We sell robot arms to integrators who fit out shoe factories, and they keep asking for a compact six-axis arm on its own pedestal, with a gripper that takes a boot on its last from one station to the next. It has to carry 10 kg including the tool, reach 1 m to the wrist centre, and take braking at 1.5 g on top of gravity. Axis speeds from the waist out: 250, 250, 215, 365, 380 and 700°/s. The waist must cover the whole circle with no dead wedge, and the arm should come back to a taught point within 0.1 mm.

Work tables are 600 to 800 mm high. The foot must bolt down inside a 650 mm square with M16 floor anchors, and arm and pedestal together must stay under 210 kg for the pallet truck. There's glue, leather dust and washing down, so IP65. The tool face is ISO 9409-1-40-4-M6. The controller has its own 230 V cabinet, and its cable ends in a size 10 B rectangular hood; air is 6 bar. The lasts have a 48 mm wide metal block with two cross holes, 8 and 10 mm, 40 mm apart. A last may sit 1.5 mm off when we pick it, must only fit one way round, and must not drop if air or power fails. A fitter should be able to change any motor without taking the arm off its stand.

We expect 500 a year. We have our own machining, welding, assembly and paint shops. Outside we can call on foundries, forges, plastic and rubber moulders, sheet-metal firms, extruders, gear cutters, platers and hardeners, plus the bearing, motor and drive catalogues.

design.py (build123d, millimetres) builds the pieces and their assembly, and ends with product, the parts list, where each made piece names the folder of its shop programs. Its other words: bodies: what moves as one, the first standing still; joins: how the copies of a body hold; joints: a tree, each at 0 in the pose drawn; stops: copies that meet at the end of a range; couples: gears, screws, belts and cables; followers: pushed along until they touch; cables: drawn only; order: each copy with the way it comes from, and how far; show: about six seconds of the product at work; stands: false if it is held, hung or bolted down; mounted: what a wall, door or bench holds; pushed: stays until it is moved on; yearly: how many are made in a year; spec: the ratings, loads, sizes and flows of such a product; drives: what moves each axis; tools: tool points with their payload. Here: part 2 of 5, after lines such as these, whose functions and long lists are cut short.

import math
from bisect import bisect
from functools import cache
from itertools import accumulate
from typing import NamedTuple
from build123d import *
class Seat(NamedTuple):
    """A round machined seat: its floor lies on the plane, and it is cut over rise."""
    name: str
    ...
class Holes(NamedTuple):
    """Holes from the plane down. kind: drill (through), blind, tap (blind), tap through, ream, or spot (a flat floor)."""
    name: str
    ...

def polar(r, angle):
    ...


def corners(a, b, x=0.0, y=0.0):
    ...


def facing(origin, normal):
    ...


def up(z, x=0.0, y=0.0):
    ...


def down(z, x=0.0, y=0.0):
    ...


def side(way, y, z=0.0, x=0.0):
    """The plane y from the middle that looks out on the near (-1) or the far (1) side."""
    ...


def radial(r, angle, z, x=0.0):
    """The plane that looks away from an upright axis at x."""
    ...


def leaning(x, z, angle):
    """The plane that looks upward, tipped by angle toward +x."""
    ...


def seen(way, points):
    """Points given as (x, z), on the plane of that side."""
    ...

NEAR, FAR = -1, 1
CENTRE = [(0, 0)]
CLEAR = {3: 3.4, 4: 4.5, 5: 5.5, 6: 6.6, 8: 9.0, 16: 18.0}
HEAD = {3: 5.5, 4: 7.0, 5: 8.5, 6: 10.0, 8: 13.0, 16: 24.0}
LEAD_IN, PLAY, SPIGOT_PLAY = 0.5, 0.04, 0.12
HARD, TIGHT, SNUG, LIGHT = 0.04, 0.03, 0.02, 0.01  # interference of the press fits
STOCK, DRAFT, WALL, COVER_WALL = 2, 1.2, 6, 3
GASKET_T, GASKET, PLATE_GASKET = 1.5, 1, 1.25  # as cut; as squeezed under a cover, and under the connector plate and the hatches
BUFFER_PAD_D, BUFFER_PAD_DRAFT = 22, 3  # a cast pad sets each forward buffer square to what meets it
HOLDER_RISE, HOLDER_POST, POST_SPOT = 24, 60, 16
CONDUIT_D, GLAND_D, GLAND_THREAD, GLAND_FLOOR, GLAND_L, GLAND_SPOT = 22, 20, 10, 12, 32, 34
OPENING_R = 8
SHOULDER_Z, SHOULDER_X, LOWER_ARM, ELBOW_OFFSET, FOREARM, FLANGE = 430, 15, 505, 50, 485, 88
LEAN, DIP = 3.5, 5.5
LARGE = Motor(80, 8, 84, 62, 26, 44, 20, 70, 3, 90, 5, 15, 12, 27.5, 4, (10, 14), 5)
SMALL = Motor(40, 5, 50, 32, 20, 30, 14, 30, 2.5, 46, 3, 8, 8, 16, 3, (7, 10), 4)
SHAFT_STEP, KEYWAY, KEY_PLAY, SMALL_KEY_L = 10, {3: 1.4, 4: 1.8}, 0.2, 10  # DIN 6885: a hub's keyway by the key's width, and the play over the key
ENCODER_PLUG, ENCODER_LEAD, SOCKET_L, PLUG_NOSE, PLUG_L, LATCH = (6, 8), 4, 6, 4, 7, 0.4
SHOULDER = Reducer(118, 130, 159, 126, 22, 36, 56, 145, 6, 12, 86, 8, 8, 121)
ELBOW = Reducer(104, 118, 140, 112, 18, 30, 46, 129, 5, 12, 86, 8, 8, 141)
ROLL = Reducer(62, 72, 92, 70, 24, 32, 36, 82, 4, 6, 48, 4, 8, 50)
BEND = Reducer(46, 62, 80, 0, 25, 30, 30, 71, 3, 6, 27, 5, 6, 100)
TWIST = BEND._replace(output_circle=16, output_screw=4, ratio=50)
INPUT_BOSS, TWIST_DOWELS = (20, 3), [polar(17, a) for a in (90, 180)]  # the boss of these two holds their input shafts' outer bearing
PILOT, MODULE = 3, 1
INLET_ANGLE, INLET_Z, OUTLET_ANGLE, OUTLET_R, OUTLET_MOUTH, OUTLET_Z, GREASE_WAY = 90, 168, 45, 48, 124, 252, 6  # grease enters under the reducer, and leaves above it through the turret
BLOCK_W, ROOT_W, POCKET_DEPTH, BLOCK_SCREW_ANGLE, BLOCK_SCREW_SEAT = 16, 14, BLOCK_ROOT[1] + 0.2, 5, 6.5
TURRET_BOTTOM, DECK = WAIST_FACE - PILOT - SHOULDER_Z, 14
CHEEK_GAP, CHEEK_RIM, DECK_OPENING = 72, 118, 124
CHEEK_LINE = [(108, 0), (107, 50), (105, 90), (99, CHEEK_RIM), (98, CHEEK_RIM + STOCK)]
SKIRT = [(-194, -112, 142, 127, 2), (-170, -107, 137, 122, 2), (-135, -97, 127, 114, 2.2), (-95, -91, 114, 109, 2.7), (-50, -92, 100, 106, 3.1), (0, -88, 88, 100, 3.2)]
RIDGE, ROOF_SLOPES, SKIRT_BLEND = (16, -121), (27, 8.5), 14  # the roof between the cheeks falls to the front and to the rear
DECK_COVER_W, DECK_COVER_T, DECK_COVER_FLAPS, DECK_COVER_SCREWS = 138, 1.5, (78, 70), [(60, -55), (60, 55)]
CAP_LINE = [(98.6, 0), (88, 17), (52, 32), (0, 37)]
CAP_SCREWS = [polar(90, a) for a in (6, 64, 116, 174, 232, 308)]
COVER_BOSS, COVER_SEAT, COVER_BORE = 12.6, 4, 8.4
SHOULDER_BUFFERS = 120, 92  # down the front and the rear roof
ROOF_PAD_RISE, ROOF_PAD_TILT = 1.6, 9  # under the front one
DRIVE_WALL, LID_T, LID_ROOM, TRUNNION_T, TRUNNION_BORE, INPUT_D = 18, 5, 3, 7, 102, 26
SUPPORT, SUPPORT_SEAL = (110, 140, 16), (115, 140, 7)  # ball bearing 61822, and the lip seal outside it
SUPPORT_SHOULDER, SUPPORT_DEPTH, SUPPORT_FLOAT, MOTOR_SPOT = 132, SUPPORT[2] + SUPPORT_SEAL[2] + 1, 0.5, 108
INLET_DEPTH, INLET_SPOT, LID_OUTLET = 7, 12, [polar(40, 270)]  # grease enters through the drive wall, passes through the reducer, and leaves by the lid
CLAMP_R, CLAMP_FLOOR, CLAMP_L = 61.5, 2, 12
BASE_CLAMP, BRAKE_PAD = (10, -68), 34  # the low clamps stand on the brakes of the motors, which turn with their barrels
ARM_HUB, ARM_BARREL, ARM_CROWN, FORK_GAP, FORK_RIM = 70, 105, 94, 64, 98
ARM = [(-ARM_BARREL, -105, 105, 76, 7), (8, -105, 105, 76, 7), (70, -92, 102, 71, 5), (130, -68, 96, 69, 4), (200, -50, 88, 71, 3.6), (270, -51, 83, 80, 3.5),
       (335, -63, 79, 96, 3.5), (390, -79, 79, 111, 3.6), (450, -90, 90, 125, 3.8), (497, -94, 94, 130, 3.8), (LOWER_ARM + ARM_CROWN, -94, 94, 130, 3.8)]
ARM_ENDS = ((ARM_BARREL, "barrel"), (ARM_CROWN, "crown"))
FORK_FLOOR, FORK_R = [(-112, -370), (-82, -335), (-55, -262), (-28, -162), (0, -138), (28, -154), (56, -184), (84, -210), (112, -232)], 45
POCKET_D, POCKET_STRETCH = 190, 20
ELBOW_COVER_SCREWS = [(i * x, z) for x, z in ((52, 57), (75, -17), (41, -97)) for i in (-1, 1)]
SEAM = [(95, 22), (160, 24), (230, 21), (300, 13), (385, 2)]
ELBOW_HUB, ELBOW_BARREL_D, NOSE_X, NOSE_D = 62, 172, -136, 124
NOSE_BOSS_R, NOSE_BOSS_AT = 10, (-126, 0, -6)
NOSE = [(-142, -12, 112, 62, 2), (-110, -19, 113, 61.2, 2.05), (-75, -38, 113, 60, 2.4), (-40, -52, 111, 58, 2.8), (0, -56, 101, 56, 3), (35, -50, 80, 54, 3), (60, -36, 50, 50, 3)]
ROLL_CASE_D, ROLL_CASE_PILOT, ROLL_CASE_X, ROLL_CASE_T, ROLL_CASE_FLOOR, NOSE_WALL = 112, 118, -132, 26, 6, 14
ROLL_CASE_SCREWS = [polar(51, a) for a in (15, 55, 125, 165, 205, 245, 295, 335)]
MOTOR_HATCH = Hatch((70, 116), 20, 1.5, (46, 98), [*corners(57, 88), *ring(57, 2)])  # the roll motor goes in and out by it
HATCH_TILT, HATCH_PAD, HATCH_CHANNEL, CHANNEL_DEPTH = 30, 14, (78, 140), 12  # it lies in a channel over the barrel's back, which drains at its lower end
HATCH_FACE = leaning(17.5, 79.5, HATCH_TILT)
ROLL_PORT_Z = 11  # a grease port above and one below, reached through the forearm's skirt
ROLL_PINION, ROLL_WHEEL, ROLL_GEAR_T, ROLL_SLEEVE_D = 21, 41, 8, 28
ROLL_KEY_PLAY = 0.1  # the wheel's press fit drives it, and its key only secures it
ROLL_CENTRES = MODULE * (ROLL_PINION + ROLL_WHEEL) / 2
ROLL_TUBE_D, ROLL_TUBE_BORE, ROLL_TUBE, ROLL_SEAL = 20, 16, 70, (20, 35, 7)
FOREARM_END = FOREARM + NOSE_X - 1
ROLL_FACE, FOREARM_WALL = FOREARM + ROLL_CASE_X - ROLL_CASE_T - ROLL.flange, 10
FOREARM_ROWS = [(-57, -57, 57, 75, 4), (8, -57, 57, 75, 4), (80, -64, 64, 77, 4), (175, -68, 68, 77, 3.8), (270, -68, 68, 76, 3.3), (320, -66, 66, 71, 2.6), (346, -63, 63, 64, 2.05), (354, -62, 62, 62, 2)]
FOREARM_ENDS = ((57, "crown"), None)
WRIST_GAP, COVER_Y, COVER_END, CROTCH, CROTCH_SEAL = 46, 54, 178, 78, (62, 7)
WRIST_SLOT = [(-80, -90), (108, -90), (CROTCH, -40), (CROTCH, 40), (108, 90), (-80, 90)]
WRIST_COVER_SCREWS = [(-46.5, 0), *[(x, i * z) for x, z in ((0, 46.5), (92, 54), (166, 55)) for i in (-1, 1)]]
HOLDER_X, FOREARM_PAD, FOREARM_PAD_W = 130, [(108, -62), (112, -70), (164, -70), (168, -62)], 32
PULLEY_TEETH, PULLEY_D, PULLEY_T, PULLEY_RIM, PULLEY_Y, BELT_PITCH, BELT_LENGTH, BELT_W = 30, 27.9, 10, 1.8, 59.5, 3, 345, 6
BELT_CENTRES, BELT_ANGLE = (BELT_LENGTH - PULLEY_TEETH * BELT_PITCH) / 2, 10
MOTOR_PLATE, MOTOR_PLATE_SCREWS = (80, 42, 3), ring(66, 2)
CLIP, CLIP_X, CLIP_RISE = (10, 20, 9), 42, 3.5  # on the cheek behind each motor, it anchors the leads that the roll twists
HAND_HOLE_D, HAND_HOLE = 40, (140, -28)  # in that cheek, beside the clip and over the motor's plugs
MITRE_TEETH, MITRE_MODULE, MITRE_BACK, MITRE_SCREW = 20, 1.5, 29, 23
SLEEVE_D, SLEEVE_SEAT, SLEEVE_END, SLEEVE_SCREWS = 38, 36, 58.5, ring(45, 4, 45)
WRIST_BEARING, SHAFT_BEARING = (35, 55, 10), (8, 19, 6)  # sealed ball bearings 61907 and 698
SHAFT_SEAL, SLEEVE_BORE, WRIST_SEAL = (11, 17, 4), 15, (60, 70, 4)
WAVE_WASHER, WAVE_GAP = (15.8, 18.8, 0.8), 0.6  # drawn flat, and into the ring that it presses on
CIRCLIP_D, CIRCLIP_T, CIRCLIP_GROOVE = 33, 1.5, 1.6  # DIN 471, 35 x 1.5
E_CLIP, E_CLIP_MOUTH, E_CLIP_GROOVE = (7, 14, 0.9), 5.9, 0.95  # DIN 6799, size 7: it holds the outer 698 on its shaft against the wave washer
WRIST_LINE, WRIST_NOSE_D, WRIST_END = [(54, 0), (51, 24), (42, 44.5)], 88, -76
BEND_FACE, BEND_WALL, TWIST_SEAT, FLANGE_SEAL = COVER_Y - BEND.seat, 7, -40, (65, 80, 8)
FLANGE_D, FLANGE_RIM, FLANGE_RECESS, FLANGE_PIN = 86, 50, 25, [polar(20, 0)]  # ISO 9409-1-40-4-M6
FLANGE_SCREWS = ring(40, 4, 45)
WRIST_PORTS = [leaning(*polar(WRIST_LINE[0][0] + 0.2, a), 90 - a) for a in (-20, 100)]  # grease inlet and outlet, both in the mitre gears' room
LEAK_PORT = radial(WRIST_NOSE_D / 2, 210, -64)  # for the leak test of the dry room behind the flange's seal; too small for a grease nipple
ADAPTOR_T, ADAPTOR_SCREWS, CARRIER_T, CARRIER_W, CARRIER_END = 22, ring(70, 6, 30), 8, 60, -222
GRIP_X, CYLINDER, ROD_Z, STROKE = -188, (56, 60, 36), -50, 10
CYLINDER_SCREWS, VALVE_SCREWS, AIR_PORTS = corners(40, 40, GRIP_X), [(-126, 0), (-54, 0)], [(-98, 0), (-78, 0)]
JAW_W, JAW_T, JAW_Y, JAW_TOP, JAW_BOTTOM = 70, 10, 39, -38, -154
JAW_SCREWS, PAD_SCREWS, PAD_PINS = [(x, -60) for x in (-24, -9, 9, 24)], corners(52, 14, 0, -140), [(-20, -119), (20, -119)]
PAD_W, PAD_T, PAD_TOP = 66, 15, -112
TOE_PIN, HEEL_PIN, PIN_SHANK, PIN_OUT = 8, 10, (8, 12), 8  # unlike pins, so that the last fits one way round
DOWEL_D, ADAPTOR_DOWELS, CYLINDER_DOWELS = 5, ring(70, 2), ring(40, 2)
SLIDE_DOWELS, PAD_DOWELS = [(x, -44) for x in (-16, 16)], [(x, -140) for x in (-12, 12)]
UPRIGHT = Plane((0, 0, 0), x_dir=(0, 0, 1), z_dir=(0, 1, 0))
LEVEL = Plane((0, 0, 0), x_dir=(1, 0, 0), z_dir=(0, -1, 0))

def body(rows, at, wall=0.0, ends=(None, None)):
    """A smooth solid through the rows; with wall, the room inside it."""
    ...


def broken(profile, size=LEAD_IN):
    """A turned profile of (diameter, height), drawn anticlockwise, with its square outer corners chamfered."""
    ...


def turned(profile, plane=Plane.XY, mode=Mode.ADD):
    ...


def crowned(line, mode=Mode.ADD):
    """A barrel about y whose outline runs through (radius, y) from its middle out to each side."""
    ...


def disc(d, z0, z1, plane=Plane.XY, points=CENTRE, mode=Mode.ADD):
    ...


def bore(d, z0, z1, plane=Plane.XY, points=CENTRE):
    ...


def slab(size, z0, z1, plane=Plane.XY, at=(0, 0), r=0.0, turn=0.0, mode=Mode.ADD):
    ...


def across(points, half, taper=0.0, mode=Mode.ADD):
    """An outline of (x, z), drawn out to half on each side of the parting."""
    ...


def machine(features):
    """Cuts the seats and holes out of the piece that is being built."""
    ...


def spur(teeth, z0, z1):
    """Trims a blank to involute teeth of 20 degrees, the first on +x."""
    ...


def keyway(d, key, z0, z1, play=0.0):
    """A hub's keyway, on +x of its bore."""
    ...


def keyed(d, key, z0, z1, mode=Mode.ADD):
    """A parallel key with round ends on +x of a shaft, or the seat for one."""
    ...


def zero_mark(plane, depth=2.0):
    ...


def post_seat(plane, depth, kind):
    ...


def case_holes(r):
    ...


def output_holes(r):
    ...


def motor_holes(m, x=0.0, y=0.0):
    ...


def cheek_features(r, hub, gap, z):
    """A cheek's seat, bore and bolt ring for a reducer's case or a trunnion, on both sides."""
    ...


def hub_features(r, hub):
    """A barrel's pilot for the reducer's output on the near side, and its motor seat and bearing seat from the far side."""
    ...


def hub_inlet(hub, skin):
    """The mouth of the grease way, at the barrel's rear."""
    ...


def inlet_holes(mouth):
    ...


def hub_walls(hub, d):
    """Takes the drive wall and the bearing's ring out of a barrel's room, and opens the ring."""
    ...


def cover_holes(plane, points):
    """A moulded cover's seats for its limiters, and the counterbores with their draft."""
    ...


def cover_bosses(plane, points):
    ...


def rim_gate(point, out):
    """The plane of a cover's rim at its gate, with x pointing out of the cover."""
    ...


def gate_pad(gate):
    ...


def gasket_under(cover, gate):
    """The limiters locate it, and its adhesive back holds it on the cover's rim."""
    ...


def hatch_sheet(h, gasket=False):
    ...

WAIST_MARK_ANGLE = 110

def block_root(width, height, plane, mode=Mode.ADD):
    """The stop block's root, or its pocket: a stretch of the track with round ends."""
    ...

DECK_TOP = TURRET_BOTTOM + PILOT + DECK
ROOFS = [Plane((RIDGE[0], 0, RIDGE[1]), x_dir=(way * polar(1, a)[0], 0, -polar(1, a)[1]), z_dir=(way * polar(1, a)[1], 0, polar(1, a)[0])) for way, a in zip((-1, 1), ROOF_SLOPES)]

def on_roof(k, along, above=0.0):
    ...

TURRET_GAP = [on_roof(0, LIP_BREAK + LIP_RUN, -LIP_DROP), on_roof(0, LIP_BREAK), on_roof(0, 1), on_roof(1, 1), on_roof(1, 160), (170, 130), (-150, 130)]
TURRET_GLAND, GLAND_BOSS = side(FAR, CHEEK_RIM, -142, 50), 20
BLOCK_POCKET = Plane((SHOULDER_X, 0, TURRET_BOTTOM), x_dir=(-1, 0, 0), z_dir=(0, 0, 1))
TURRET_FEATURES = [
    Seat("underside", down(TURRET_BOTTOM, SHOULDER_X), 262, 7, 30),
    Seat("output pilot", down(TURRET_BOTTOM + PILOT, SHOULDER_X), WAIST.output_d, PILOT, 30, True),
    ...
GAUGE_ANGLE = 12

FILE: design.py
TURRET_GAUGE = Plane((-polar(106, GAUGE_ANGLE)[0], -83, polar(106, GAUGE_ANGLE)[1]), x_dir=(0, 1, 0), z_dir=(-polar(1, GAUGE_ANGLE)[0], 0, polar(1, GAUGE_ANGLE)[1]))
TURRET_OUTLET = radial(OUTLET_MOUTH, OUTLET_ANGLE, OUTLET_Z - SHOULDER_Z, SHOULDER_X)
TURRET_BUFFERS = [leaning(*on_roof(0, SHOULDER_BUFFERS[0], ROOF_PAD_RISE), -ROOF_SLOPES[0] - ROOF_PAD_TILT),
                  leaning(*on_roof(1, SHOULDER_BUFFERS[1]), ROOF_SLOPES[1])]
TURRET_MARKS = [Holes("gauge plug", TURRET_GAUGE, CENTRE, 6, 9, "tap through"), *[Holes("deck cover screws", roof, DECK_COVER_SCREWS, 4, WALL + 2.5, "tap through") for roof in ROOFS],
                *[Holes("buffer", plane, CENTRE, 6, depth, kind) for plane, depth, kind in zip(TURRET_BUFFERS, (7, WALL + 2.5), ("tap", "tap through"))],
                Holes("outlet plug", TURRET_OUTLET, CENTRE, 8, 12, "tap"), Holes("grease way", TURRET_OUTLET, CENTRE, GREASE_WAY, OUTLET_MOUTH - OUTLET_R, "blind"),
                Holes("conduit gland", TURRET_GLAND, CENTRE, GLAND_D, GLAND_BOSS + STOCK, "tap through"),
                zero_mark(radial(124.6, WAIST_MARK_ANGLE, TURRET_BOTTOM + 6, SHOULDER_X), 2.5)]


@cache
def turret_skin():
    with BuildPart() as p:
        crowned(CHEEK_LINE)
        add(body(SKIRT, UPRIGHT))
        fillet([e for e in p.edges() if abs(e.center().Y) > CHEEK_GAP and SKIRT[1][0] < e.center().Z < SKIRT[-2][0]], SKIRT_BLEND)
        turned([(0, -GLAND_BOSS), (GLAND_SPOT, -GLAND_BOSS), (GLAND_SPOT - 3, STOCK), (0, STOCK)], TURRET_GLAND)
    return p.part


def buffer_pad(seat, height):
    """Leaves a buffer's pad standing in the gap that is being built."""
    root = BUFFER_PAD_D + 2 * height * math.tan(math.radians(BUFFER_PAD_DRAFT))
    turned([(0, -height), (root, -height), (BUFFER_PAD_D, 0), (0, 0)], seat, Mode.SUBTRACT)


@cache
def turret_gap():
    with BuildPart() as p:
        across(TURRET_GAP, CHEEK_GAP)
        buffer_pad(TURRET_BUFFERS[0], WALL)
    return p.part


@cache
def turret_room():
    seat = ARM_HUB - PILOT + SHOULDER.seat + STOCK
    with BuildPart() as p:
        crowned([(r - WALL - 1, y) for r, y in CHEEK_LINE] + [(85, CHEEK_RIM + 14)])
        add(body(SKIRT, UPRIGHT, WALL + 1))
        slab((400, 400), -220, DECK_TOP + STOCK, mode=Mode.SUBTRACT)
        across([(x, z - WALL - 2 if z < 0 else z) for x, z in TURRET_GAP], CHEEK_GAP + WALL + 1, mode=Mode.SUBTRACT)
        bore(SHOULDER.flange_d + 1, -seat, seat, side(FAR, 0))
        for way in (NEAR, FAR):
            bore(COVER_BOSS + 1, CHEEK_RIM - 16, CHEEK_RIM + STOCK, side(way, 0), seen(way, CAP_SCREWS))
        disc(SHOULDER.spigot_d - 2 * STOCK, -seat - 1, seat + 1, side(FAR, 0))
        disc(DECK_OPENING, DECK_TOP + STOCK, -115, points=[(SHOULDER_X, 0)])
        disc(30, -200, DECK_TOP + STOCK + 1, points=[(SHOULDER_X, 0)])
    return p.part


def make_turret():
    with BuildPart() as p:
        add(turret_skin())
        add(turret_gap(), mode=Mode.SUBTRACT)
        add(turret_room(), mode=Mode.SUBTRACT)
        block_root(ROOT_W, POCKET_DEPTH, BLOCK_POCKET, Mode.SUBTRACT)
        machine(TURRET_FEATURES + TURRET_MARKS)
    return p.part


def make_deck_cover():
    """Shuts the opening over the waist's bolts, bedded in sealant."""
    t, (front, rear) = DECK_COVER_T, DECK_COVER_FLAPS
    back = t * math.tan(math.radians(sum(ROOF_SLOPES) / 2))
    with BuildPart() as p:
        with BuildSketch(Plane.XZ):
            with BuildLine():
                FilletPolyline(on_roof(0, front), RIDGE, on_roof(1, rear), radius=t)
                FilletPolyline(on_roof(0, front, t), on_roof(1, -back, t), on_roof(1, rear, t), radius=2 * t)
                for k, flap in enumerate(DECK_COVER_FLAPS):
                    Line(on_roof(k, flap), on_roof(k, flap, t))
            make_face()
        extrude(amount=DECK_COVER_W / 2, both=True)
        fillet([e for e in p.edges().filter_by(GeomType.LINE) if abs(e.length - t) < 0.01], 10)
        for roof in ROOFS:
            bore(CLEAR[4], 0, t, roof, DECK_COVER_SCREWS)
    return p.part


CAP_GATE = rim_gate((0, 0, -CAP_LINE[0][0]), (0, 0, -1))


def dome(wall):
    """The shoulder cap's outside, or the room in it, standing on y = 0."""
    line = [(r - wall * math.sin(math.radians(a)), y - wall * math.cos(math.radians(a))) for (r, y), a in zip(CAP_LINE, (90, 42, 13, 0))]
    with BuildPart() as p:
        with BuildSketch():
            with BuildLine():
                Spline(*line, tangents=[(-0.32, 1), (-1, 0)])
                Polyline(line[-1], (0, 0), line[0])
            make_face()
        revolve(axis=Axis.Y)
    return p.part


@cache
def shoulder_cap_form():
    """The cap's outside, its room with the bosses left standing, and its screw holes."""
    with BuildPart() as outside:
        add(dome(0))
    with BuildPart() as room:
        add(dome(COVER_WALL))
        cover_bosses(side(FAR, 0), seen(FAR, CAP_SCREWS))
        gate_pad(CAP_GATE)
    with BuildPart() as holes:
        cover_holes(side(FAR, 0), seen(FAR, CAP_SCREWS))
    return outside.part, room.part, holes.part


def moulded(form):
    outside, room, holes = form
    with BuildPart() as p:
        add(outside)
        add(room, mode=Mode.SUBTRACT)
        add(holes, mode=Mode.SUBTRACT)
    return p.part


@cache
def make_shoulder_cap():
    return moulded(shoulder_cap_form())


def make_shoulder_gasket():
    return gasket_under(make_shoulder_cap(), CAP_GATE)


# ---------------------------------------------------------------- lids and trunnions of shoulder and elbow
def lid_profile(r):
    top = r.length + LID_ROOM
    return broken([(r.body_d, r.flange), (r.flange_d, r.flange), (r.flange_d, r.flange + LID_T), (r.body_d + 7, r.flange + LID_T), (r.body_d + 7, top + LID_T),
                   (0, top + LID_T), (0, top), (r.body_d, top)])


def lid_holes(r):
    return [Holes("bolt ring", up(r.flange + LID_T), case_holes(r), CLEAR[r.screw], LID_T),
            Holes("grease outlet", up(r.length + LID_ROOM + LID_T), LID_OUTLET, 5, LID_T, "tap through")]


def trunnion_profile(r):
    """The reducer locates the barrel along its axis, so the shoulder stands off the bearing and only keeps it captive. The seal runs on that shoulder."""
    end, shoulder = PILOT - SUPPORT_DEPTH, PILOT - SUPPORT_DEPTH + SUPPORT[2] + SUPPORT_FLOAT
    return broken([(TRUNNION_BORE, end), (SUPPORT[0] + SNUG, end), (SUPPORT[0] + SNUG, shoulder), (SUPPORT_SEAL[0], shoulder), (SUPPORT_SEAL[0], 6), (r.spigot_d - SPIGOT_PLAY, 6), (r.spigot_d - SPIGOT_PLAY, r.seat),
                   (r.flange_d, r.seat), (r.flange_d, r.seat + TRUNNION_T), (TRUNNION_BORE + 6, r.seat + TRUNNION_T), (TRUNNION_BORE, r.seat + TRUNNION_T - 3)])


def trunnion_points(r):
    """The harness clamp's screw at the bottom, and at the shoulder the turret's earth screw beside it."""
    return [polar(CLAMP_R, a) for a in ((90, 120) if r is SHOULDER else (90,))]


def trunnion_holes(r):
    return [Holes("bolt ring", up(r.seat + TRUNNION_T), case_holes(r), CLEAR[r.screw], TRUNNION_T),
            Holes("harness screws", up(r.seat + TRUNNION_T), trunnion_points(r), 4, TRUNNION_T + 1.5, "tap")]


def round_piece(profile, features=()):
    with BuildPart() as p:
        turned(profile)
        machine(features)
    return p.part


def make_shoulder_lid():
    return round_piece(lid_profile(SHOULDER), lid_holes(SHOULDER))


def make_elbow_lid():
    return round_piece(lid_profile(ELBOW), lid_holes(ELBOW))


def make_shoulder_trunnion():
    return round_piece(trunnion_profile(SHOULDER), trunnion_holes(SHOULDER))


def make_elbow_trunnion():
    return round_piece(trunnion_profile(ELBOW), trunnion_holes(ELBOW))


# ---------------------------------------------------------------- lower arm
POCKET_Z = LOWER_ARM - POCKET_STRETCH / 2
ARM_POST = side(FAR, 103, 370, -10)
ELBOW_BUFFERS, FORK_PAD = [leaning(-27, 373.5, -45), leaning(35, 344, 48)], 26  # on the fork's floor, the front one on its pad
ARM_INLET = hub_inlet(ARM_HUB, 95)  # on a spot face
ARM_FEATURES = [
    Seat("inlet seat", ARM_INLET, INLET_SPOT, ARM_BARREL - ARM_INLET.origin.X),
    *post_seat(ARM_POST, 13, "tap through"),
    *[Seat("hub face", side(way, ARM_HUB), 2 * ARM_BARREL + 10, 7, SUPPORT_SHOULDER - 2 * STOCK if way == FAR else 0) for way in (NEAR, FAR)],
    *hub_features(SHOULDER, ARM_HUB),
    *[Seat("cover seat", side(way, FORK_RIM, POCKET_Z), POCKET_D, 18, 130, stretch=POCKET_STRETCH) for way in (NEAR, FAR)],
    *cheek_features(ELBOW, ELBOW_HUB, FORK_GAP, LOWER_ARM),
    *[Holes("cover screws", side(way, FORK_RIM, LOWER_ARM), seen(way, ELBOW_COVER_SCREWS), 4, 8, "tap") for way in (NEAR, FAR)]]
ARM_GAUGE = Plane((-polar(104.5, GAUGE_ANGLE - LEAN)[0], -54, polar(104.5, GAUGE_ANGLE - LEAN)[1]), x_dir=(0, 1, 0), z_dir=(-polar(1, GAUGE_ANGLE - LEAN)[0], 0, polar(1, GAUGE_ANGLE - LEAN)[1]))
ARM_MARKS = [Holes("gauge plug", ARM_GAUGE, CENTRE, 6, 9, "tap"), *[Holes("buffer", plane, CENTRE, 6, 8, kind) for plane, kind in zip(ELBOW_BUFFERS, ("tap", "tap through"))],
             *inlet_holes(ARM_INLET), zero_mark(facing((90.6, 69, LOWER_ARM), (1, 0, 0)))]


@cache
def arm_body(wall=0):
    return body(ARM, UPRIGHT, wall, ARM_ENDS)


@cache
def arm_skin():
    """The lower arm with the seam that runs down each side."""
    skin = arm_body()
    with BuildPart() as p:
        add(skin)
        for way in (NEAR, FAR):
            spots = [max((v for v, _ in skin.find_intersection_points(Axis((x, 0, z), (0, way, 0)))), key=lambda v: way * v.Y) for z, x in SEAM]
            path = Edge.make_spline([v + Vector(0, way * 0.6, 0) for v in spots])
            add(Solid.sweep(Face(Wire.make_circle(1.4, Plane(path @ 0, z_dir=path % 0))), path), mode=Mode.SUBTRACT)
    return p.part


@cache
def fork_gap(wall=0):
    """The room between the fork's arms, with the scoop that the folded forearm needs to roll right round."""
    with BuildPart() as p:
        for x, floor in FORK_FLOOR:
            low, high = LOWER_ARM + floor - 1.5 * wall, LOWER_ARM + 170
            with BuildSketch(Plane.YZ.offset(x + wall / 2 if x < 0 else x)):
                with Locations((0, (low + high) / 2)):
                    RectangleRounded(2 * (FORK_GAP + wall), high - low, FORK_R + wall)
        loft()
        if not wall:
            buffer_pad(ELBOW_BUFFERS[0], FORK_PAD)
    return p.part


def pocket(way, y, d, mode):
    """The elbow cover's outline, from y outward, with draft."""
    with BuildSketch(side(way, y, POCKET_Z)) as face:
        SlotCenterToCenter(POCKET_STRETCH, d, rotation=90)
    extrude(face.sketch, 45, taper=DRAFT if mode == Mode.INTERSECT else -DRAFT, mode=mode)


@cache
def arm_room():
    seat = ELBOW_HUB - PILOT + ELBOW.seat + STOCK
    with BuildPart() as p:
        add(arm_body(WALL))
        add(fork_gap(WALL), mode=Mode.SUBTRACT)
        for way in (NEAR, FAR):
            bore(2 * ARM_BARREL + 16, ARM_HUB - WALL - 1, ARM_HUB + 10, side(way, 0))
        hub_walls(ARM_HUB, 2 * ARM_BARREL - 2)
        bore(ELBOW.flange_d + 1, -seat, seat, side(FAR, 0, LOWER_ARM))
        for way in (NEAR, FAR):
            plane = side(way, 0, LOWER_ARM - POCKET_STRETCH)
            with BuildSketch(plane.offset(FORK_RIM - 11)) as bridge:  # carries the cover's lower end
                Circle(POCKET_D / 2 + WALL)
                Circle(POCKET_D / 2 - 17, mode=Mode.SUBTRACT)
                with Locations(seen(way, [(0, -90)])):
                    Rectangle(POCKET_D + 20, 120, mode=Mode.INTERSECT)
            extrude(bridge.sketch, 11 + STOCK, dir=plane.z_dir, mode=Mode.SUBTRACT)
            bore(11, FORK_RIM - 13, FORK_RIM + STOCK, side(way, 0, LOWER_ARM), seen(way, ELBOW_COVER_SCREWS))
            with BuildSketch(plane.offset(FORK_RIM + STOCK)) as lip:
                with Locations(seen(way, [(0, -80)])):
                    Rectangle(POCKET_D + 20, 100)
                Circle(POCKET_D / 2 - STOCK, mode=Mode.SUBTRACT)
            extrude(lip.sketch, 30, dir=plane.z_dir, mode=Mode.SUBTRACT)
        bore(POST_SPOT + 4, -12, 6, ARM_POST)
        disc(ELBOW.spigot_d - 2 * STOCK, -seat - 1, seat + 1, side(FAR, 0, LOWER_ARM))
    return p.part


def make_lower_arm():
    with BuildPart() as p:
        add(arm_skin())
        add(fork_gap(), mode=Mode.SUBTRACT)
        for way in (NEAR, FAR):
            pocket(way, FORK_RIM + STOCK - 0.5, POCKET_D - 2 * STOCK, Mode.SUBTRACT)
        add(arm_room(), mode=Mode.SUBTRACT)
        machine(ARM_FEATURES + ARM_MARKS)
    return p.part


ELBOW_COVER_GATE = rim_gate((0, FORK_RIM + GASKET, LOWER_ARM - POCKET_STRETCH - (POCKET_D - 1) / 2), (0, 0, -1))


@cache
def elbow_cover_form():
    rim, points = side(FAR, FORK_RIM + GASKET, LOWER_ARM), seen(FAR, ELBOW_COVER_SCREWS)
    with BuildPart() as outside:
        add(arm_body())
        pocket(FAR, FORK_RIM + GASKET, POCKET_D - 1, Mode.INTERSECT)
    with BuildPart() as room:
        add(arm_body(COVER_WALL))
        pocket(FAR, FORK_RIM + GASKET, POCKET_D - 1 - 2 * COVER_WALL, Mode.INTERSECT)
        cover_bosses(rim, points)
        gate_pad(ELBOW_COVER_GATE)
    with BuildPart() as holes:
        cover_holes(rim, points)
    return outside.part, room.part, holes.part


@cache
def make_elbow_cover():
    return moulded(elbow_cover_form())


def make_elbow_gasket():
    return gasket_under(make_elbow_cover(), ELBOW_COVER_GATE)


# ---------------------------------------------------------------- elbow housing and roll drive
NOSE_FACE = Plane((NOSE_X, 0, ELBOW_OFFSET), x_dir=(0, -1, 0), z_dir=(-1, 0, 0))
NOSE_SEAT = NOSE_FACE.offset(NOSE_X - ROLL_CASE_X)
NOSE_OPENING = 86
ELBOW_FEATURES = [
    *[Seat("hub face", side(way, ELBOW_HUB), ELBOW_BARREL_D + 2, STOCK + 1, SUPPORT_SHOULDER - 2 * STOCK if way == FAR else 0) for way in (NEAR, FAR)],
    *hub_features(ELBOW, ELBOW_HUB),
    Seat("nose face", NOSE_FACE, NOSE_D + 6, 7, NOSE_OPENING),
    Seat("gear case pilot", NOSE_SEAT, ROLL_CASE_PILOT, ROLL_CASE_X - NOSE_X, NOSE_OPENING, True),
    Holes("gear case screws", NOSE_SEAT, ROLL_CASE_SCREWS, 5, NOSE_WALL, "tap through")]
ELBOW_INLET = hub_inlet(ELBOW_HUB, 85)
HATCH_HOLES = [Holes("hatch screws", HATCH_FACE, MOTOR_HATCH.screws, 4, 8.5, "tap")]
ELBOW_MARKS = [*inlet_holes(ELBOW_INLET), zero_mark(facing((84, 56, 0), (1, 0, 0))), zero_mark(side(FAR, 61.8, ELBOW_OFFSET, ROLL_CASE_X + 4))]


def hatch_block(size, low, high):
    """A block with draft that stands square on the motor hatch's face."""
    rim = [HATCH_FACE.from_local_coords((0, *corner)) for corner in corners(size[1], high - low, 0, (low + high) / 2)]
    with BuildPart() as p:
        across([(v.X, v.Z) for v in rim[::-1]], size[0] / 2, DRAFT)
    return p.part


def hatch_pad():
    with BuildPart() as p:
        add(hatch_block([s + 2 for s in MOTOR_HATCH.size], -HATCH_PAD - 3, STOCK + 1))
        fillet([e for e in p.edges().filter_by(Axis(HATCH_FACE.origin, HATCH_FACE.z_dir)) if abs(e.center().Y) > 1], MOTOR_HATCH.corner_r)
    return p.part


@cache
def elbow_skin():
    r, pad = ELBOW_BARREL_D / 2, hatch_pad()
    with BuildPart() as p:
        crowned([(r + 1.5, 0), (r + 0.6, 28), (r - 1.5, 50), (r - 4, ELBOW_HUB + STOCK)])
        add(body(NOSE, LEVEL))
        with Locations(NOSE_BOSS_AT):
            Sphere(NOSE_BOSS_R)
        add(pad)
        slab((HATCH_CHANNEL[0] - 2 * STOCK, HATCH_CHANNEL[1]), STOCK, CHANNEL_DEPTH, HATCH_FACE, mode=Mode.SUBTRACT)
    return p.part


@cache
def elbow_room():
    with BuildPart() as p:
        add(body(NOSE, LEVEL, WALL))
        disc(ELBOW_BARREL_D - 2 * WALL - 2, -50, ELBOW_HUB - SUPPORT_DEPTH - WALL, side(FAR, 0))
        bore(NOSE_D + 10, -NOSE_WALL, 20, NOSE_SEAT)
        slab([s + 2 * HATCH_PAD for s in HATCH_CHANNEL], -HATCH_PAD, CHANNEL_DEPTH, HATCH_FACE, mode=Mode.SUBTRACT)
        hub_walls(ELBOW_HUB, ELBOW_BARREL_D - 8)
        disc(NOSE_OPENING, -20, 14, NOSE_SEAT)
        slab((SMALL.side + 4,) * 2, ROLL_CASE_X - 3, 14, NOSE_SEAT, at=(0, ROLL_CENTRES), r=7)  # the motor's way, from the hatch to its seat
        slab(MOTOR_HATCH.opening, -HATCH_PAD - 8, STOCK + 1, HATCH_FACE, r=OPENING_R)
    return p.part


def make_elbow_housing():
    with BuildPart() as p:
        add(elbow_skin())
        add(elbow_room(), mode=Mode.SUBTRACT)
        slab(HATCH_CHANNEL, 0, CHANNEL_DEPTH, HATCH_FACE, mode=Mode.SUBTRACT)
        machine(ELBOW_FEATURES + HATCH_HOLES + ELBOW_MARKS)
    return p.part


def make_motor_hatch():
    return hatch_sheet(MOTOR_HATCH)


def make_motor_gasket():
    return hatch_sheet(MOTOR_HATCH, gasket=True)


ROLL_CASE_RIM = ROLL_CASE_X - NOSE_X  # this rim covers the motor's window in the nose
ROLL_CASE = broken([(ROLL_TUBE_D - 1, 0), (ROLL_CASE_PILOT - SPIGOT_PLAY, 0), (ROLL_CASE_PILOT - SPIGOT_PLAY, ROLL_CASE_RIM), (ROLL_CASE_D, ROLL_CASE_RIM), (ROLL_CASE_D, ROLL_CASE_T),
                    (ROLL.body_d, ROLL_CASE_T), (ROLL.body_d, ROLL_CASE_FLOOR), (ROLL_TUBE_D - 1, ROLL_CASE_FLOOR)])
ROLL_CASE_PORTS = [Holes("grease port", radial(ROLL_CASE_D / 2, angle, ROLL_PORT_Z), CENTRE, 6, ROLL_CASE_D / 2 - inside + 0.5, "tap through")
                   for angle, inside in ((90, ROLL_CENTRES + SMALL.pilot_d / 2), (270, ROLL.body_d / 2))]
ROLL_CASE_FEATURES = [
    Holes("case screws", up(ROLL_CASE_T), ROLL_CASE_SCREWS, CLEAR[5], ROLL_CASE_T),
    Holes("reducer screws", up(ROLL_CASE_T), case_holes(ROLL), ROLL.screw, 10, "tap"),
    Seat("motor pilot", down(18, 0, ROLL_CENTRES), SMALL.pilot_d, 18, 0, True),
    Holes("motor screws", down(0), motor_holes(SMALL, 0, -ROLL_CENTRES), SMALL.screw, 7, "tap")]
ROLL_TUBE_FIT = ROLL_TUBE_D - 1 + TIGHT
ROLL_TUBE_PROFILE = broken([(ROLL_TUBE_BORE, 0), (ROLL_TUBE_FIT, 0), (ROLL_TUBE_FIT, ROLL_CASE_FLOOR), (ROLL_TUBE_D, ROLL_CASE_FLOOR), (ROLL_TUBE_D, ROLL_TUBE), (ROLL_TUBE_BORE, ROLL_TUBE)], 0.4)
ROLL_GEAR_Z, ROLL_HUB_D, ROLL_HUB_Z, ROLL_SET_Z = SMALL.shaft - ROLL_GEAR_T, 18, 2.8, 5.4
ROLL_PINION_BLANK = broken([(SMALL.shaft_d, ROLL_HUB_Z), (ROLL_HUB_D, ROLL_HUB_Z), (ROLL_HUB_D, ROLL_GEAR_Z), (MODULE * (ROLL_PINION + 2), ROLL_GEAR_Z), (MODULE * (ROLL_PINION + 2), SMALL.shaft), (SMALL.shaft_d, SMALL.shaft)])
ROLL_PINION_HOLES = [Holes("set screw", radial(ROLL_HUB_D / 2, 0, ROLL_SET_Z), CENTRE, 3, 4, "tap through")]
ROLL_WHEEL_BLANK = broken([(ROLL_SLEEVE_D, 0), (MODULE * (ROLL_WHEEL + 2), 0), (MODULE * (ROLL_WHEEL + 2), ROLL_GEAR_T), (ROLL_SLEEVE_D, ROLL_GEAR_T)])


def make_roll_gear_case():
    return round_piece(ROLL_CASE, ROLL_CASE_FEATURES + ROLL_CASE_PORTS)


def make_roll_tube():
    return round_piece(ROLL_TUBE_PROFILE)


def make_roll_pinion():
    with BuildPart() as p:
        turned(ROLL_PINION_BLANK)
        keyway(SMALL.shaft_d, SMALL.key, ROLL_HUB_Z, SMALL.shaft)
        machine(ROLL_PINION_HOLES)
        spur(ROLL_PINION, ROLL_GEAR_Z, SMALL.shaft)
    return p.part


def make_roll_wheel():
    with BuildPart() as p:
        turned(ROLL_WHEEL_BLANK)
        keyway(ROLL_SLEEVE_D, LARGE.key, 0, ROLL_GEAR_T, ROLL_KEY_PLAY)
        spur(ROLL_WHEEL, 0, ROLL_GEAR_T)
    return p.part


# ---------------------------------------------------------------- forearm
MOTOR_AT = polar(BELT_CENTRES, BELT_ANGLE)
PLATE_AT = [polar(BELT_CENTRES + x, BELT_ANGLE) for x, _ in MOTOR_PLATE_SCREWS]
CLIP_AT = polar(BELT_CENTRES + CLIP_X, BELT_ANGLE)
FOREARM_REAR = facing((ROLL_FACE, 0, 0), (1, 0, 0))

FOREARM_CROTCH = facing((CROTCH + 1, 0, 0), (-1, 0, 0))
CROTCH_SCREWS = WRIST_COVER_SCREWS[3:5]
FOREARM_FEATURES = [
    Seat("rear edge", FOREARM_REAR.offset(FOREARM_END - ROLL_FACE), NOSE_D + 8, 7, ROLL_CASE_D),
    Seat("output pilot", FOREARM_REAR, ROLL.output_d, PILOT - 0.5, 0, True),
    Seat("seal seat", FOREARM_REAR.offset(-FOREARM_WALL - STOCK - 1), ROLL_SEAL[1], FOREARM_WALL + STOCK + 1, 0, True),
    Holes("output screws", FOREARM_REAR, output_holes(ROLL), CLEAR[4], FOREARM_WALL + STOCK),
    Seat("plug seat", FOREARM_CROTCH.offset(-CROTCH_SEAL[1] - 2), CROTCH_SEAL[0], CROTCH_SEAL[1] + 4, CROTCH_SEAL[0] - 2 * STOCK),
    *[Seat(name, side(way, WRIST_GAP - 1), d, COVER_Y - WRIST_GAP + 1, d - 2 * STOCK, True) for name, way, d in (("reducer bore", NEAR, BEND.spigot_d), ("bearing seat", FAR, WRIST_BEARING[1] - LIGHT))],
    *[Seat("hand hole", side(way, WRIST_GAP - 1, -way * HAND_HOLE[1], HAND_HOLE[0]), HAND_HOLE_D, COVER_Y - WRIST_GAP + 1) for way in (NEAR, FAR)],
    Holes("reducer screws", side(NEAR, COVER_Y), case_holes(BEND), BEND.screw, COVER_Y - WRIST_GAP, "tap through"),
    *[Holes("motor plate screws", side(way, COVER_Y), PLATE_AT, 4, COVER_Y - WRIST_GAP, "tap through") for way in (NEAR, FAR)],
    *[Holes("clip screw", side(way, COVER_Y), [(CLIP_AT[0], -CLIP_AT[1])], CLEAR[4], COVER_Y - WRIST_GAP) for way in (NEAR, FAR)],
    *[Holes("cover screws", side(way, COVER_Y), points, 4, depth, kind) for way in (NEAR, FAR)
      for points, depth, kind in (([p for p in WRIST_COVER_SCREWS if p not in CROTCH_SCREWS], COVER_Y - WRIST_GAP, "tap through"), (CROTCH_SCREWS, 9, "tap"))]]
SCREW_RELIEF_D = 58
FOREARM_HOLDER = up(67.2, HOLDER_X)
FOREARM_MARKS = [Holes("conduit holder", FOREARM_HOLDER, CENTRE, 6, 9, "tap through"),
                 *[Holes("way to a grease port", facing((FOREARM + ROLL_CASE_X - ROLL_PORT_Z, 0, way * 64.5), (0, 0, way)), CENTRE, 8, 7) for way in (1, -1)],
                 zero_mark(side(FAR, 65, 0, FOREARM_END - 4), 2.5), zero_mark(down(-53.5, 0, COVER_Y - 4))]


@cache
def forearm_body(wall=0):
    return body(FOREARM_ROWS, LEVEL, wall, FOREARM_ENDS)


@cache
def forearm_skin():
    with BuildPart() as p:
        add(forearm_body())
        across(FOREARM_PAD, FOREARM_PAD_W / 2, DRAFT)
    return p.part


@cache
def wrist_slot():
    with BuildPart() as p:
        across(WRIST_SLOT, WRIST_GAP)
    return p.part


def cover_space(way, y, end, mode, taper=0.0):
    """What lies under a wrist cover, from y outward and up to x = end."""
    with BuildSketch(side(way, y)) as face:
        with Locations((end - 150, 0)):
            Rectangle(300, 200)
    extrude(face.sketch, 30, taper=taper, mode=mode)


@cache
def forearm_room():
    with BuildPart() as p:
        add(forearm_body(WALL))
        across([(-90, -95), *[(x + WALL + 2, z) for x, z in WRIST_SLOT[1:5]], (-90, 95)], 90, mode=Mode.SUBTRACT)
        for way in (NEAR, FAR):
            cover_space(way, WRIST_GAP, COVER_END + WALL, Mode.SUBTRACT)
            bore(14, WRIST_GAP - 8, WRIST_GAP + 1, side(way, 0), CROTCH_SCREWS)
        bore(200, -FOREARM_WALL - STOCK, 70, FOREARM_REAR)
        disc(ROLL_CASE_D + 4, PILOT - 0.5, 62, FOREARM_REAR)
        disc(CROTCH_SEAL[0] - 2 * STOCK, -12, 4, FOREARM_CROTCH)
        for way, d in ((NEAR, BEND.spigot_d), (FAR, WRIST_BEARING[1])):
            slab((SMALL.side + 12, SMALL.side + 4), 20, COVER_Y + STOCK, side(way, 0), MOTOR_AT, 6, BELT_ANGLE)
            disc(d - 2 * STOCK, WRIST_GAP - 2, COVER_Y + STOCK, side(way, 0))
    return p.part


def make_forearm():
    with BuildPart() as p:
        add(forearm_skin())
        add(wrist_slot(), mode=Mode.SUBTRACT)
        for way in (NEAR, FAR):
            cover_space(way, COVER_Y, COVER_END, Mode.SUBTRACT)
        add(forearm_room(), mode=Mode.SUBTRACT)
        bore(SCREW_RELIEF_D, -FOREARM_WALL - 4, -FOREARM_WALL, FOREARM_REAR)
        machine(FOREARM_FEATURES + FOREARM_MARKS)
    return p.part


WRIST_COVER_END = COVER_END - 0.4
WRIST_COVER_GATE = rim_gate((WRIST_COVER_END, COVER_Y + GASKET, 0), (1, 0, 0))


@cache
def wrist_cover_form():
    rim = side(FAR, COVER_Y + GASKET)
    with BuildPart() as outside:
        add(forearm_body())
        cover_space(FAR, COVER_Y + GASKET, WRIST_COVER_END, Mode.INTERSECT, DRAFT)
    with BuildPart() as room:
        add(forearm_body(COVER_WALL))
        cover_space(FAR, COVER_Y + GASKET, WRIST_COVER_END - COVER_WALL, Mode.INTERSECT, DRAFT)
        fillet(room.faces().sort_by(Axis.X)[-1].edges().sort_by(Axis.Y)[1:], COVER_WALL / 2)
        cover_bosses(rim, WRIST_COVER_SCREWS)
        gate_pad(WRIST_COVER_GATE)
    with BuildPart() as holes:
        cover_holes(rim, WRIST_COVER_SCREWS)
    return outside.part, room.part, holes.part


@cache
def make_wrist_cover():
    return moulded(wrist_cover_form())


def make_wrist_gasket():
    return gasket_under(make_wrist_cover(), WRIST_COVER_GATE)


# ---------------------------------------------------------------- wrist drives
MOTOR_PLATE_HOLES = [Holes("motor screws", up(MOTOR_PLATE[2]), motor_holes(SMALL), SMALL.screw, MOTOR_PLATE[2], "tap through")]
PULLEY_RECESS, PULLEY_HUB = INPUT_BOSS[0] + 1, INPUT_BOSS[1]  # the recess clears the bend reducer's boss, and the hub begins at its floor
PULLEY_SCREW = (PULLEY_HUB + PULLEY_T) / 2
PULLEY_BLANK = broken([(SMALL.shaft_d, PULLEY_HUB), (PULLEY_RECESS, PULLEY_HUB), (PULLEY_RECESS, 0), (32, 0), (32, PULLEY_RIM), (PULLEY_D, PULLEY_RIM), (PULLEY_D, PULLEY_T), (SMALL.shaft_d, PULLEY_T)], 0.4)
GROOVE_W, GROOVE_R, GROOVE_FLARE = 2, PULLEY_D / 2 - 0.25, 12  # HTD 3M
PULLEY_HOLES = [Holes("set screw", radial(PULLEY_D / 2, 0, PULLEY_SCREW), CENTRE, 3, 9, "tap through")]
SLEEVE_FLANGE, SLEEVE_JOURNAL = SLEEVE_SEAT + 4, COVER_Y - WRIST_BEARING[2] + 1
SHAFT_SHOULDERS = MITRE_BACK + SHAFT_BEARING[2], SLEEVE_END - SHAFT_BEARING[2]
# The outer rings slide in their seats, G6. The inner bearing takes the gear's thrust on its shoulder, and a wave washer behind the outer one keeps it there
SHAFT_SEAT, SLEEVE_FIT = SHAFT_BEARING[1] + LIGHT, WRIST_BEARING[0] + LIGHT
SEAL_FLOOR, WAVE_FLOOR = SHAFT_SHOULDERS[0] + SHAFT_SEAL[2] + 2, SHAFT_SHOULDERS[1] - WAVE_GAP
BEVEL_SLEEVE = broken([(SHAFT_SEAT, MITRE_BACK), (SLEEVE_D - PLAY, MITRE_BACK), (SLEEVE_D - PLAY, SLEEVE_SEAT), (WRIST_BEARING[1] - 2, SLEEVE_SEAT), (WRIST_BEARING[1] - 2, SLEEVE_FLANGE),
                       (SLEEVE_D, SLEEVE_FLANGE), (SLEEVE_D, SLEEVE_JOURNAL), (SLEEVE_FIT, SLEEVE_JOURNAL), (SLEEVE_FIT, SLEEVE_END), (SHAFT_SEAT, SLEEVE_END),
                       (SHAFT_SEAT, WAVE_FLOOR), (SLEEVE_BORE, WAVE_FLOOR), (SLEEVE_BORE, SEAL_FLOOR), (SHAFT_SEAL[1], SEAL_FLOOR),
                       (SHAFT_SEAL[1], SHAFT_SHOULDERS[0] + 0.6), (SHAFT_SEAL[1] + 0.4, SHAFT_SHOULDERS[0]), (SHAFT_SEAT, SHAFT_SHOULDERS[0])], 0.4)
BEVEL_SLEEVE_HOLES = [Holes("sleeve screws", up(SLEEVE_FLANGE), SLEEVE_SCREWS, CLEAR[3], 4)]
SHAFT_ENDS = 13, PULLEY_Y + PULLEY_T + LEAD_IN
SHAFT_D, SHAFT_FIT, SHAFT_COLLAR = SHAFT_BEARING[0], SHAFT_BEARING[0] + LIGHT / 2, SHAFT_SEAL[0]  # journals k5; the seal runs on the collar
SHAFT_JOURNALS = (MITRE_BACK, SHAFT_SHOULDERS[0]), (SHAFT_SHOULDERS[1], SLEEVE_END)
SHAFT_HUBS = (SHAFT_ENDS[0], MITRE_BACK), (SLEEVE_END, SHAFT_ENDS[1])
BEVEL_SHAFT = broken([(0, SHAFT_ENDS[0]), (SHAFT_D, SHAFT_ENDS[0]), (SHAFT_D, SHAFT_SHOULDERS[0]), (SHAFT_COLLAR, SHAFT_SHOULDERS[0]),
                      (SHAFT_COLLAR, SHAFT_SHOULDERS[1]), (SHAFT_D, SHAFT_SHOULDERS[1]), (SHAFT_D, SHAFT_ENDS[1]), (0, SHAFT_ENDS[1])], 0.4)
CIRCLIP_Z = SLEEVE_JOURNAL + WRIST_BEARING[2]
SHAFT_KEYS = MITRE_SCREW - SMALL_KEY_L / 2, SHAFT_ENDS[1] - SMALL_KEY_L  # where each begins
KEY_SEATS = [(SHAFT_KEYS[0], SHAFT_KEYS[0] + SMALL_KEY_L), (SHAFT_KEYS[1], SHAFT_ENDS[1] + SMALL.key)]


def make_motor_plate():
    with BuildPart() as p:
        with BuildSketch():
            SlotOverall(*MOTOR_PLATE[:2])
            Circle(SMALL.pilot_d / 2 + 0.1, mode=Mode.SUBTRACT)
            with Locations(*MOTOR_PLATE_SCREWS):  # the slots tension the belt
                SlotCenterToCenter(3, CLEAR[4], mode=Mode.SUBTRACT)
        extrude(amount=MOTOR_PLATE[2])
        machine(MOTOR_PLATE_HOLES)
    return p.part


def make_pulley():
    with BuildPart() as p:
        turned(PULLEY_BLANK)
        with BuildSketch(Plane.XY.offset(PULLEY_RIM)):
            with PolarLocations(GROOVE_R, PULLEY_TEETH):
                for flare in (-GROOVE_FLARE, GROOVE_FLARE):
                    with Locations(polar(0.5, flare)):
                        SlotCenterToCenter(1, GROOVE_W, rotation=flare)
        extrude(amount=PULLEY_T, mode=Mode.SUBTRACT)
        keyway(SMALL.shaft_d, SMALL.key, PULLEY_HUB, PULLEY_T)
        machine(PULLEY_HOLES)
    return p.part


def make_bevel_sleeve():
    with BuildPart() as p:
        turned(BEVEL_SLEEVE)
        turned([(CIRCLIP_D, CIRCLIP_Z), (SLEEVE_D, CIRCLIP_Z), (SLEEVE_D, CIRCLIP_Z + CIRCLIP_GROOVE), (CIRCLIP_D, CIRCLIP_Z + CIRCLIP_GROOVE)], mode=Mode.SUBTRACT)
        machine(BEVEL_SLEEVE_HOLES)
    return p.part


def make_bevel_shaft():
    with BuildPart() as p:
        turned(BEVEL_SHAFT)
        for ends in SHAFT_JOURNALS:
            disc(SHAFT_FIT, *ends)
        turned([(E_CLIP[0], SLEEVE_END), (SHAFT_COLLAR, SLEEVE_END), (SHAFT_COLLAR, SLEEVE_END + E_CLIP_GROOVE), (E_CLIP[0], SLEEVE_END + E_CLIP_GROOVE)], mode=Mode.SUBTRACT)
        for ends in KEY_SEATS:
            keyed(SHAFT_D, SMALL.key, *ends, Mode.SUBTRACT)
    return p.part


# ---------------------------------------------------------------- wrist housing and tool flange
WRIST_SIDE, TWIST_FACE = WRIST_LINE[-1][1], TWIST_SEAT - TWIST.flange
WRIST_FEATURES = [
    Seat("nose face", down(WRIST_END), WRIST_NOSE_D + 6, 5, TWIST.flange_d - 2 * STOCK),
    Seat("reducer seat", down(TWIST_SEAT), TWIST.flange_d, TWIST_SEAT - WRIST_END, 50, True),
    Holes("reducer screws", down(TWIST_SEAT), case_holes(TWIST), TWIST.screw, 6.5, "tap"),
    Seat("reducer room", side(NEAR, BEND_FACE + PILOT - 0.5), BEND.spigot_d + 4, WRIST_SIDE - BEND_FACE - 1),
    Seat("output pilot", side(NEAR, BEND_FACE), BEND.output_d, PILOT - 0.5, 0, True),
    Holes("output screws", side(NEAR, BEND_FACE), output_holes(BEND), CLEAR[5], BEND_WALL + STOCK),
    Seat("seal seat", side(FAR, SLEEVE_FLANGE), WRIST_SEAL[1], WRIST_SIDE - SLEEVE_FLANGE, SLEEVE_D - 2 * STOCK, True),
    Seat("sleeve seat", side(FAR, SLEEVE_SEAT), WRIST_BEARING[1] + 2, SLEEVE_FLANGE - SLEEVE_SEAT, SLEEVE_D - 2 * STOCK),
    Seat("sleeve bore", side(FAR, 24), SLEEVE_D, SLEEVE_SEAT - 24, SLEEVE_D - 2 * STOCK, True),
    Seat("screw seat", side(FAR, BEND_WALL - BEND_FACE), SLEEVE_D - 1, STOCK + 1),
    Holes("sleeve screws", side(FAR, SLEEVE_SEAT), SLEEVE_SCREWS, 3, 7, "tap")]
TWIST_MARK_Z = WRIST_END + 4
WRIST_MARKS = [*[Holes("grease port", plane, CENTRE, 6, 9, "tap through") for plane in WRIST_PORTS], Holes("leak test port", LEAK_PORT, CENTRE, 5, 4.5, "tap through"),
               zero_mark(facing((45.4, 40, 0), (1, 0, 0)), 3), zero_mark(radial(WRIST_NOSE_D / 2, 0, TWIST_MARK_Z), 1.5)]
TOOL_FLANGE = broken([(0, 10), (FLANGE_RECESS, 10), (FLANGE_RECESS, 0), (FLANGE_RIM - PLAY, 0), (FLANGE_RIM - PLAY, 4), (FLANGE_D, 4), (FLANGE_D, FLANGE + WRIST_END - 1), (FLANGE_SEAL[0], FLANGE + WRIST_END - 1),
                      (FLANGE_SEAL[0], FLANGE + TWIST_FACE + 2.5), (TWIST.output_d, FLANGE + TWIST_FACE + 2.5), (TWIST.output_d, FLANGE + TWIST_FACE), (0, FLANGE + TWIST_FACE)])
TOOL_FLANGE_HOLES = [Holes("tool screws", down(0), FLANGE_SCREWS, 6, 10, "tap"), Holes("tool pin", down(0), FLANGE_PIN, 6, 7, "ream"),
                     Holes("output screws", down(10), output_holes(TWIST), CLEAR[4], FLANGE + TWIST_FACE - 10),
                     Holes("output dowels", up(FLANGE + TWIST_FACE), TWIST_DOWELS, DOWEL_D, 6, "ream")]
TOOL_FLANGE_MARK = [zero_mark(radial(FLANGE_D / 2, 0, FLANGE + TWIST_MARK_Z - 8.5), 1.5)]


@cache
def wrist_skin():
    with BuildPart() as p:
        crowned(WRIST_LINE)
        disc(WRIST_NOSE_D, WRIST_END - 4, 0)
    return p.part


@cache
def wrist_room():
    with BuildPart() as p:
        turned([(0, BEND_WALL + STOCK - BEND_FACE), (44, BEND_WALL + STOCK - BEND_FACE), (54, -25), (76, -25), (88, -18), (92, 0), (88, 19), (76, 26), (0, 26)], side(FAR, 0))
        slab((120, 120), -60, TWIST_SEAT + 11, mode=Mode.SUBTRACT)
        turned([(0, WRIST_END - 26), (TWIST.flange_d - 2 * STOCK, WRIST_END - 22), (TWIST.flange_d - 2 * STOCK, TWIST_SEAT - STOCK), (50, TWIST_SEAT - STOCK), (48, -20), (0, -20)])
        turned([(0, 20), (SLEEVE_D - 2 * STOCK, 20), (SLEEVE_D - 2 * STOCK, WRIST_SIDE), (SLEEVE_D - 7, WRIST_SIDE + 20), (0, WRIST_SIDE + 20)], side(FAR, 0))
    return p.part


def make_wrist_housing():
    with BuildPart() as p:
        add(wrist_skin())
        add(wrist_room(), mode=Mode.SUBTRACT)
        machine(WRIST_FEATURES + WRIST_MARKS)
    return p.part


def make_tool_flange():
    return round_piece(TOOL_FLANGE, TOOL_FLANGE_HOLES + TOOL_FLANGE_MARK)


# ---------------------------------------------------------------- gripper
ADAPTOR = broken([(20, -ADAPTOR_T), (FLANGE_D, -ADAPTOR_T), (FLANGE_D, 3), (FLANGE_RIM, 3), (FLANGE_RIM, 0), (20, 0)])
ADAPTOR_HOLES = [Holes("counterbores", down(-ADAPTOR_T), FLANGE_SCREWS, 11, 10, "spot"), Holes("flange screws", down(10 - ADAPTOR_T), FLANGE_SCREWS, CLEAR[6], ADAPTOR_T - 10),
                 Holes("carrier screws", down(-ADAPTOR_T), ADAPTOR_SCREWS, 5, 10, "tap"), Holes("pin", up(0), FLANGE_PIN, 6, 6, "ream"),
                 Holes("carrier dowels", down(-ADAPTOR_T), ADAPTOR_DOWELS, DOWEL_D, 6, "ream")]
CARRIER_HOLES = [Holes("adaptor screws", up(CARRIER_T), ADAPTOR_SCREWS, CLEAR[5], CARRIER_T), Holes("cylinder screws", up(CARRIER_T), CYLINDER_SCREWS, CLEAR[4], CARRIER_T),
                 Holes("valve screws", up(CARRIER_T), VALVE_SCREWS, 4, CARRIER_T, "tap through"), Holes("air ports", up(CARRIER_T), AIR_PORTS, 5, CARRIER_T, "tap through"),
                 Holes("dowels", up(CARRIER_T), ADAPTOR_DOWELS + [(GRIP_X + x, y) for x, y in CYLINDER_DOWELS], DOWEL_D, CARRIER_T, "ream")]
JAW_HOLES = [Holes("slide and pad screws", up(JAW_T), JAW_SCREWS + PAD_SCREWS, CLEAR[4], JAW_T), Holes("dowels", down(0), [(x, -z) for x, z in SLIDE_DOWELS + PAD_DOWELS], DOWEL_D, 6, "ream")]
PAD_HOLES = [Holes("jaw screws", up(0), PAD_SCREWS, 4, PAD_T, "tap through"), Holes("pins", down(-PAD_T), [(x, -z) for x, z in PAD_PINS], PIN_SHANK[0] - SNUG, PIN_SHANK[1], "ream"),
             Holes("dowels", up(0), PAD_DOWELS, DOWEL_D, 7, "ream")]


def make_gripper_adaptor():
    return round_piece(ADAPTOR, ADAPTOR_HOLES)


def make_gripper_carrier():
    with BuildPart() as p:
        slab((-CARRIER_END, CARRIER_W), 0, CARRIER_T, at=(CARRIER_END / 2, 0), r=4)
        disc(FLANGE_D, 0, CARRIER_T)
        machine(CARRIER_HOLES)
    return p.part


def make_jaw():
    with BuildPart() as p:
        slab((JAW_W, JAW_TOP - JAW_BOTTOM), 0, JAW_T, at=(0, (JAW_TOP + JAW_BOTTOM) / 2), r=3)
        machine(JAW_HOLES)
    return p.part


def make_jaw_pad():
    with BuildPart() as p:
        slab((PAD_W, PAD_TOP - JAW_BOTTOM), -PAD_T, 0, at=(0, (PAD_TOP + JAW_BOTTOM) / 2), r=3)
        machine(PAD_HOLES)
    return p.part


# ---------------------------------------------------------------- bought: motors
def motor_sockets(m):
    """For power and brake beside the brake, and for the encoder beside its cap: the plug's size, and the mouth, which looks to the rear."""
    return {kind: (size, down(-z - SOCKET_L, (d + size[0] + 1) / 2, way * (m.plug[1] / 2 + 1)))
            for kind, size, z, d, way in (("power", m.plug, m.stator, m.brake_d, 1), ("encoder", ENCODER_PLUG, m.stator + m.brake, m.encoder_d, -1))}


def plug_socket(size, mouth):
    """The plug's latch catches in the window of its outer wall."""
    slab(size, -SOCKET_L, 0, mouth, r=1)
    slab((size[0] - 2, size[1] - 2), -PLUG_NOSE, 0, mouth, mode=Mode.SUBTRACT)
    slab((2, 3.2), 0.4 - PLUG_NOSE, 1.9 - PLUG_NOSE + 0.2, mouth, at=(size[0] / 2 - 0.5, 0), mode=Mode.SUBTRACT)


def motor_plug(size):
    """Its latch keys it, and its lead leaves straight behind."""
    face = size[0] / 2 - 1.1
    with BuildPart() as p:
        slab(size, 0, PLUG_L, r=1)
        slab((size[0] - 2.2, size[1] - 2.2), 0.2 - PLUG_NOSE, 0)
        across([(face, 0.5 - PLUG_NOSE), (face + 0.1 + LATCH, 2 - PLUG_NOSE), (face, 2 - PLUG_NOSE)], 1.5)
    return p.part


def motor_case(m):
    with BuildPart() as p:
        slab((m.side, m.side), -m.stator, -m.flange)
        slab((m.circle - HEAD[m.screw] - 1,) * 2, -m.stator, -m.flange, turn=45, mode=Mode.INTERSECT)
        slab((m.side, m.side), -m.flange, 0, r=m.side / 8)
        disc(m.circle + 10, -m.stator, 0, mode=Mode.INTERSECT)  # so that the large one passes through a trunnion
        disc(m.pilot_d - PLAY, 0, m.pilot)
        bore(m.side / 2 + 1, m.flange - m.stator, -m.flange)
        bore(m.journal + PLAY, -m.stator, m.pilot)
        bore(CLEAR[m.screw], -m.flange, 0, points=motor_holes(m))
        plug_socket(*motor_sockets(m)["power"])
    return p.part


def motor_rotor(m):
    brake, code = -m.stator - m.brake / 2, -m.stator - m.brake - m.encoder / 2
    with BuildPart() as p:
        disc(m.journal, code, SHAFT_STEP)
        turned(broken([(0, 0), (m.shaft_d, 0), (m.shaft_d, m.shaft), (0, m.shaft)]))
        disc(m.side / 2, m.flange - m.stator + 0.1, -m.flange - 0.1)  # magnets
        disc(m.brake_d - 12, brake - 1.5, brake + 1.5)  # brake disc
        disc(m.encoder_d - 10, code - 1, code)  # code disc
        if m is LARGE:
            keyed(m.shaft_d, m.key, SHAFT_STEP + 1, m.shaft - 1)
            bore(4, m.shaft - 12, m.shaft)
        else:
            keyed(m.shaft_d, m.key, m.pilot + 0.5, m.shaft - 1)
    return p.part


BRAKE_SEAT = side(FAR, BRAKE_PAD, CLAMP_L / 2 - LARGE.stator - LARGE.brake)


def motor_brake(m):
    z = -m.stator - m.brake / 2
    with BuildPart() as p:
        disc(m.brake_d, -m.stator - m.brake, -m.stator)
        bore(m.brake_d - 10, z - 1.8, z + 1.8)
        bore(m.journal + 1, -m.stator - m.brake, -m.stator)
        if m is LARGE:
            slab((20, CLAMP_L), -5, 0, BRAKE_SEAT)
            bore(4, -7, 0, BRAKE_SEAT)
    return p.part


def motor_end(m):
    return -m.stator - m.brake - m.encoder


ENCODER_SEAT = down(motor_end(LARGE))
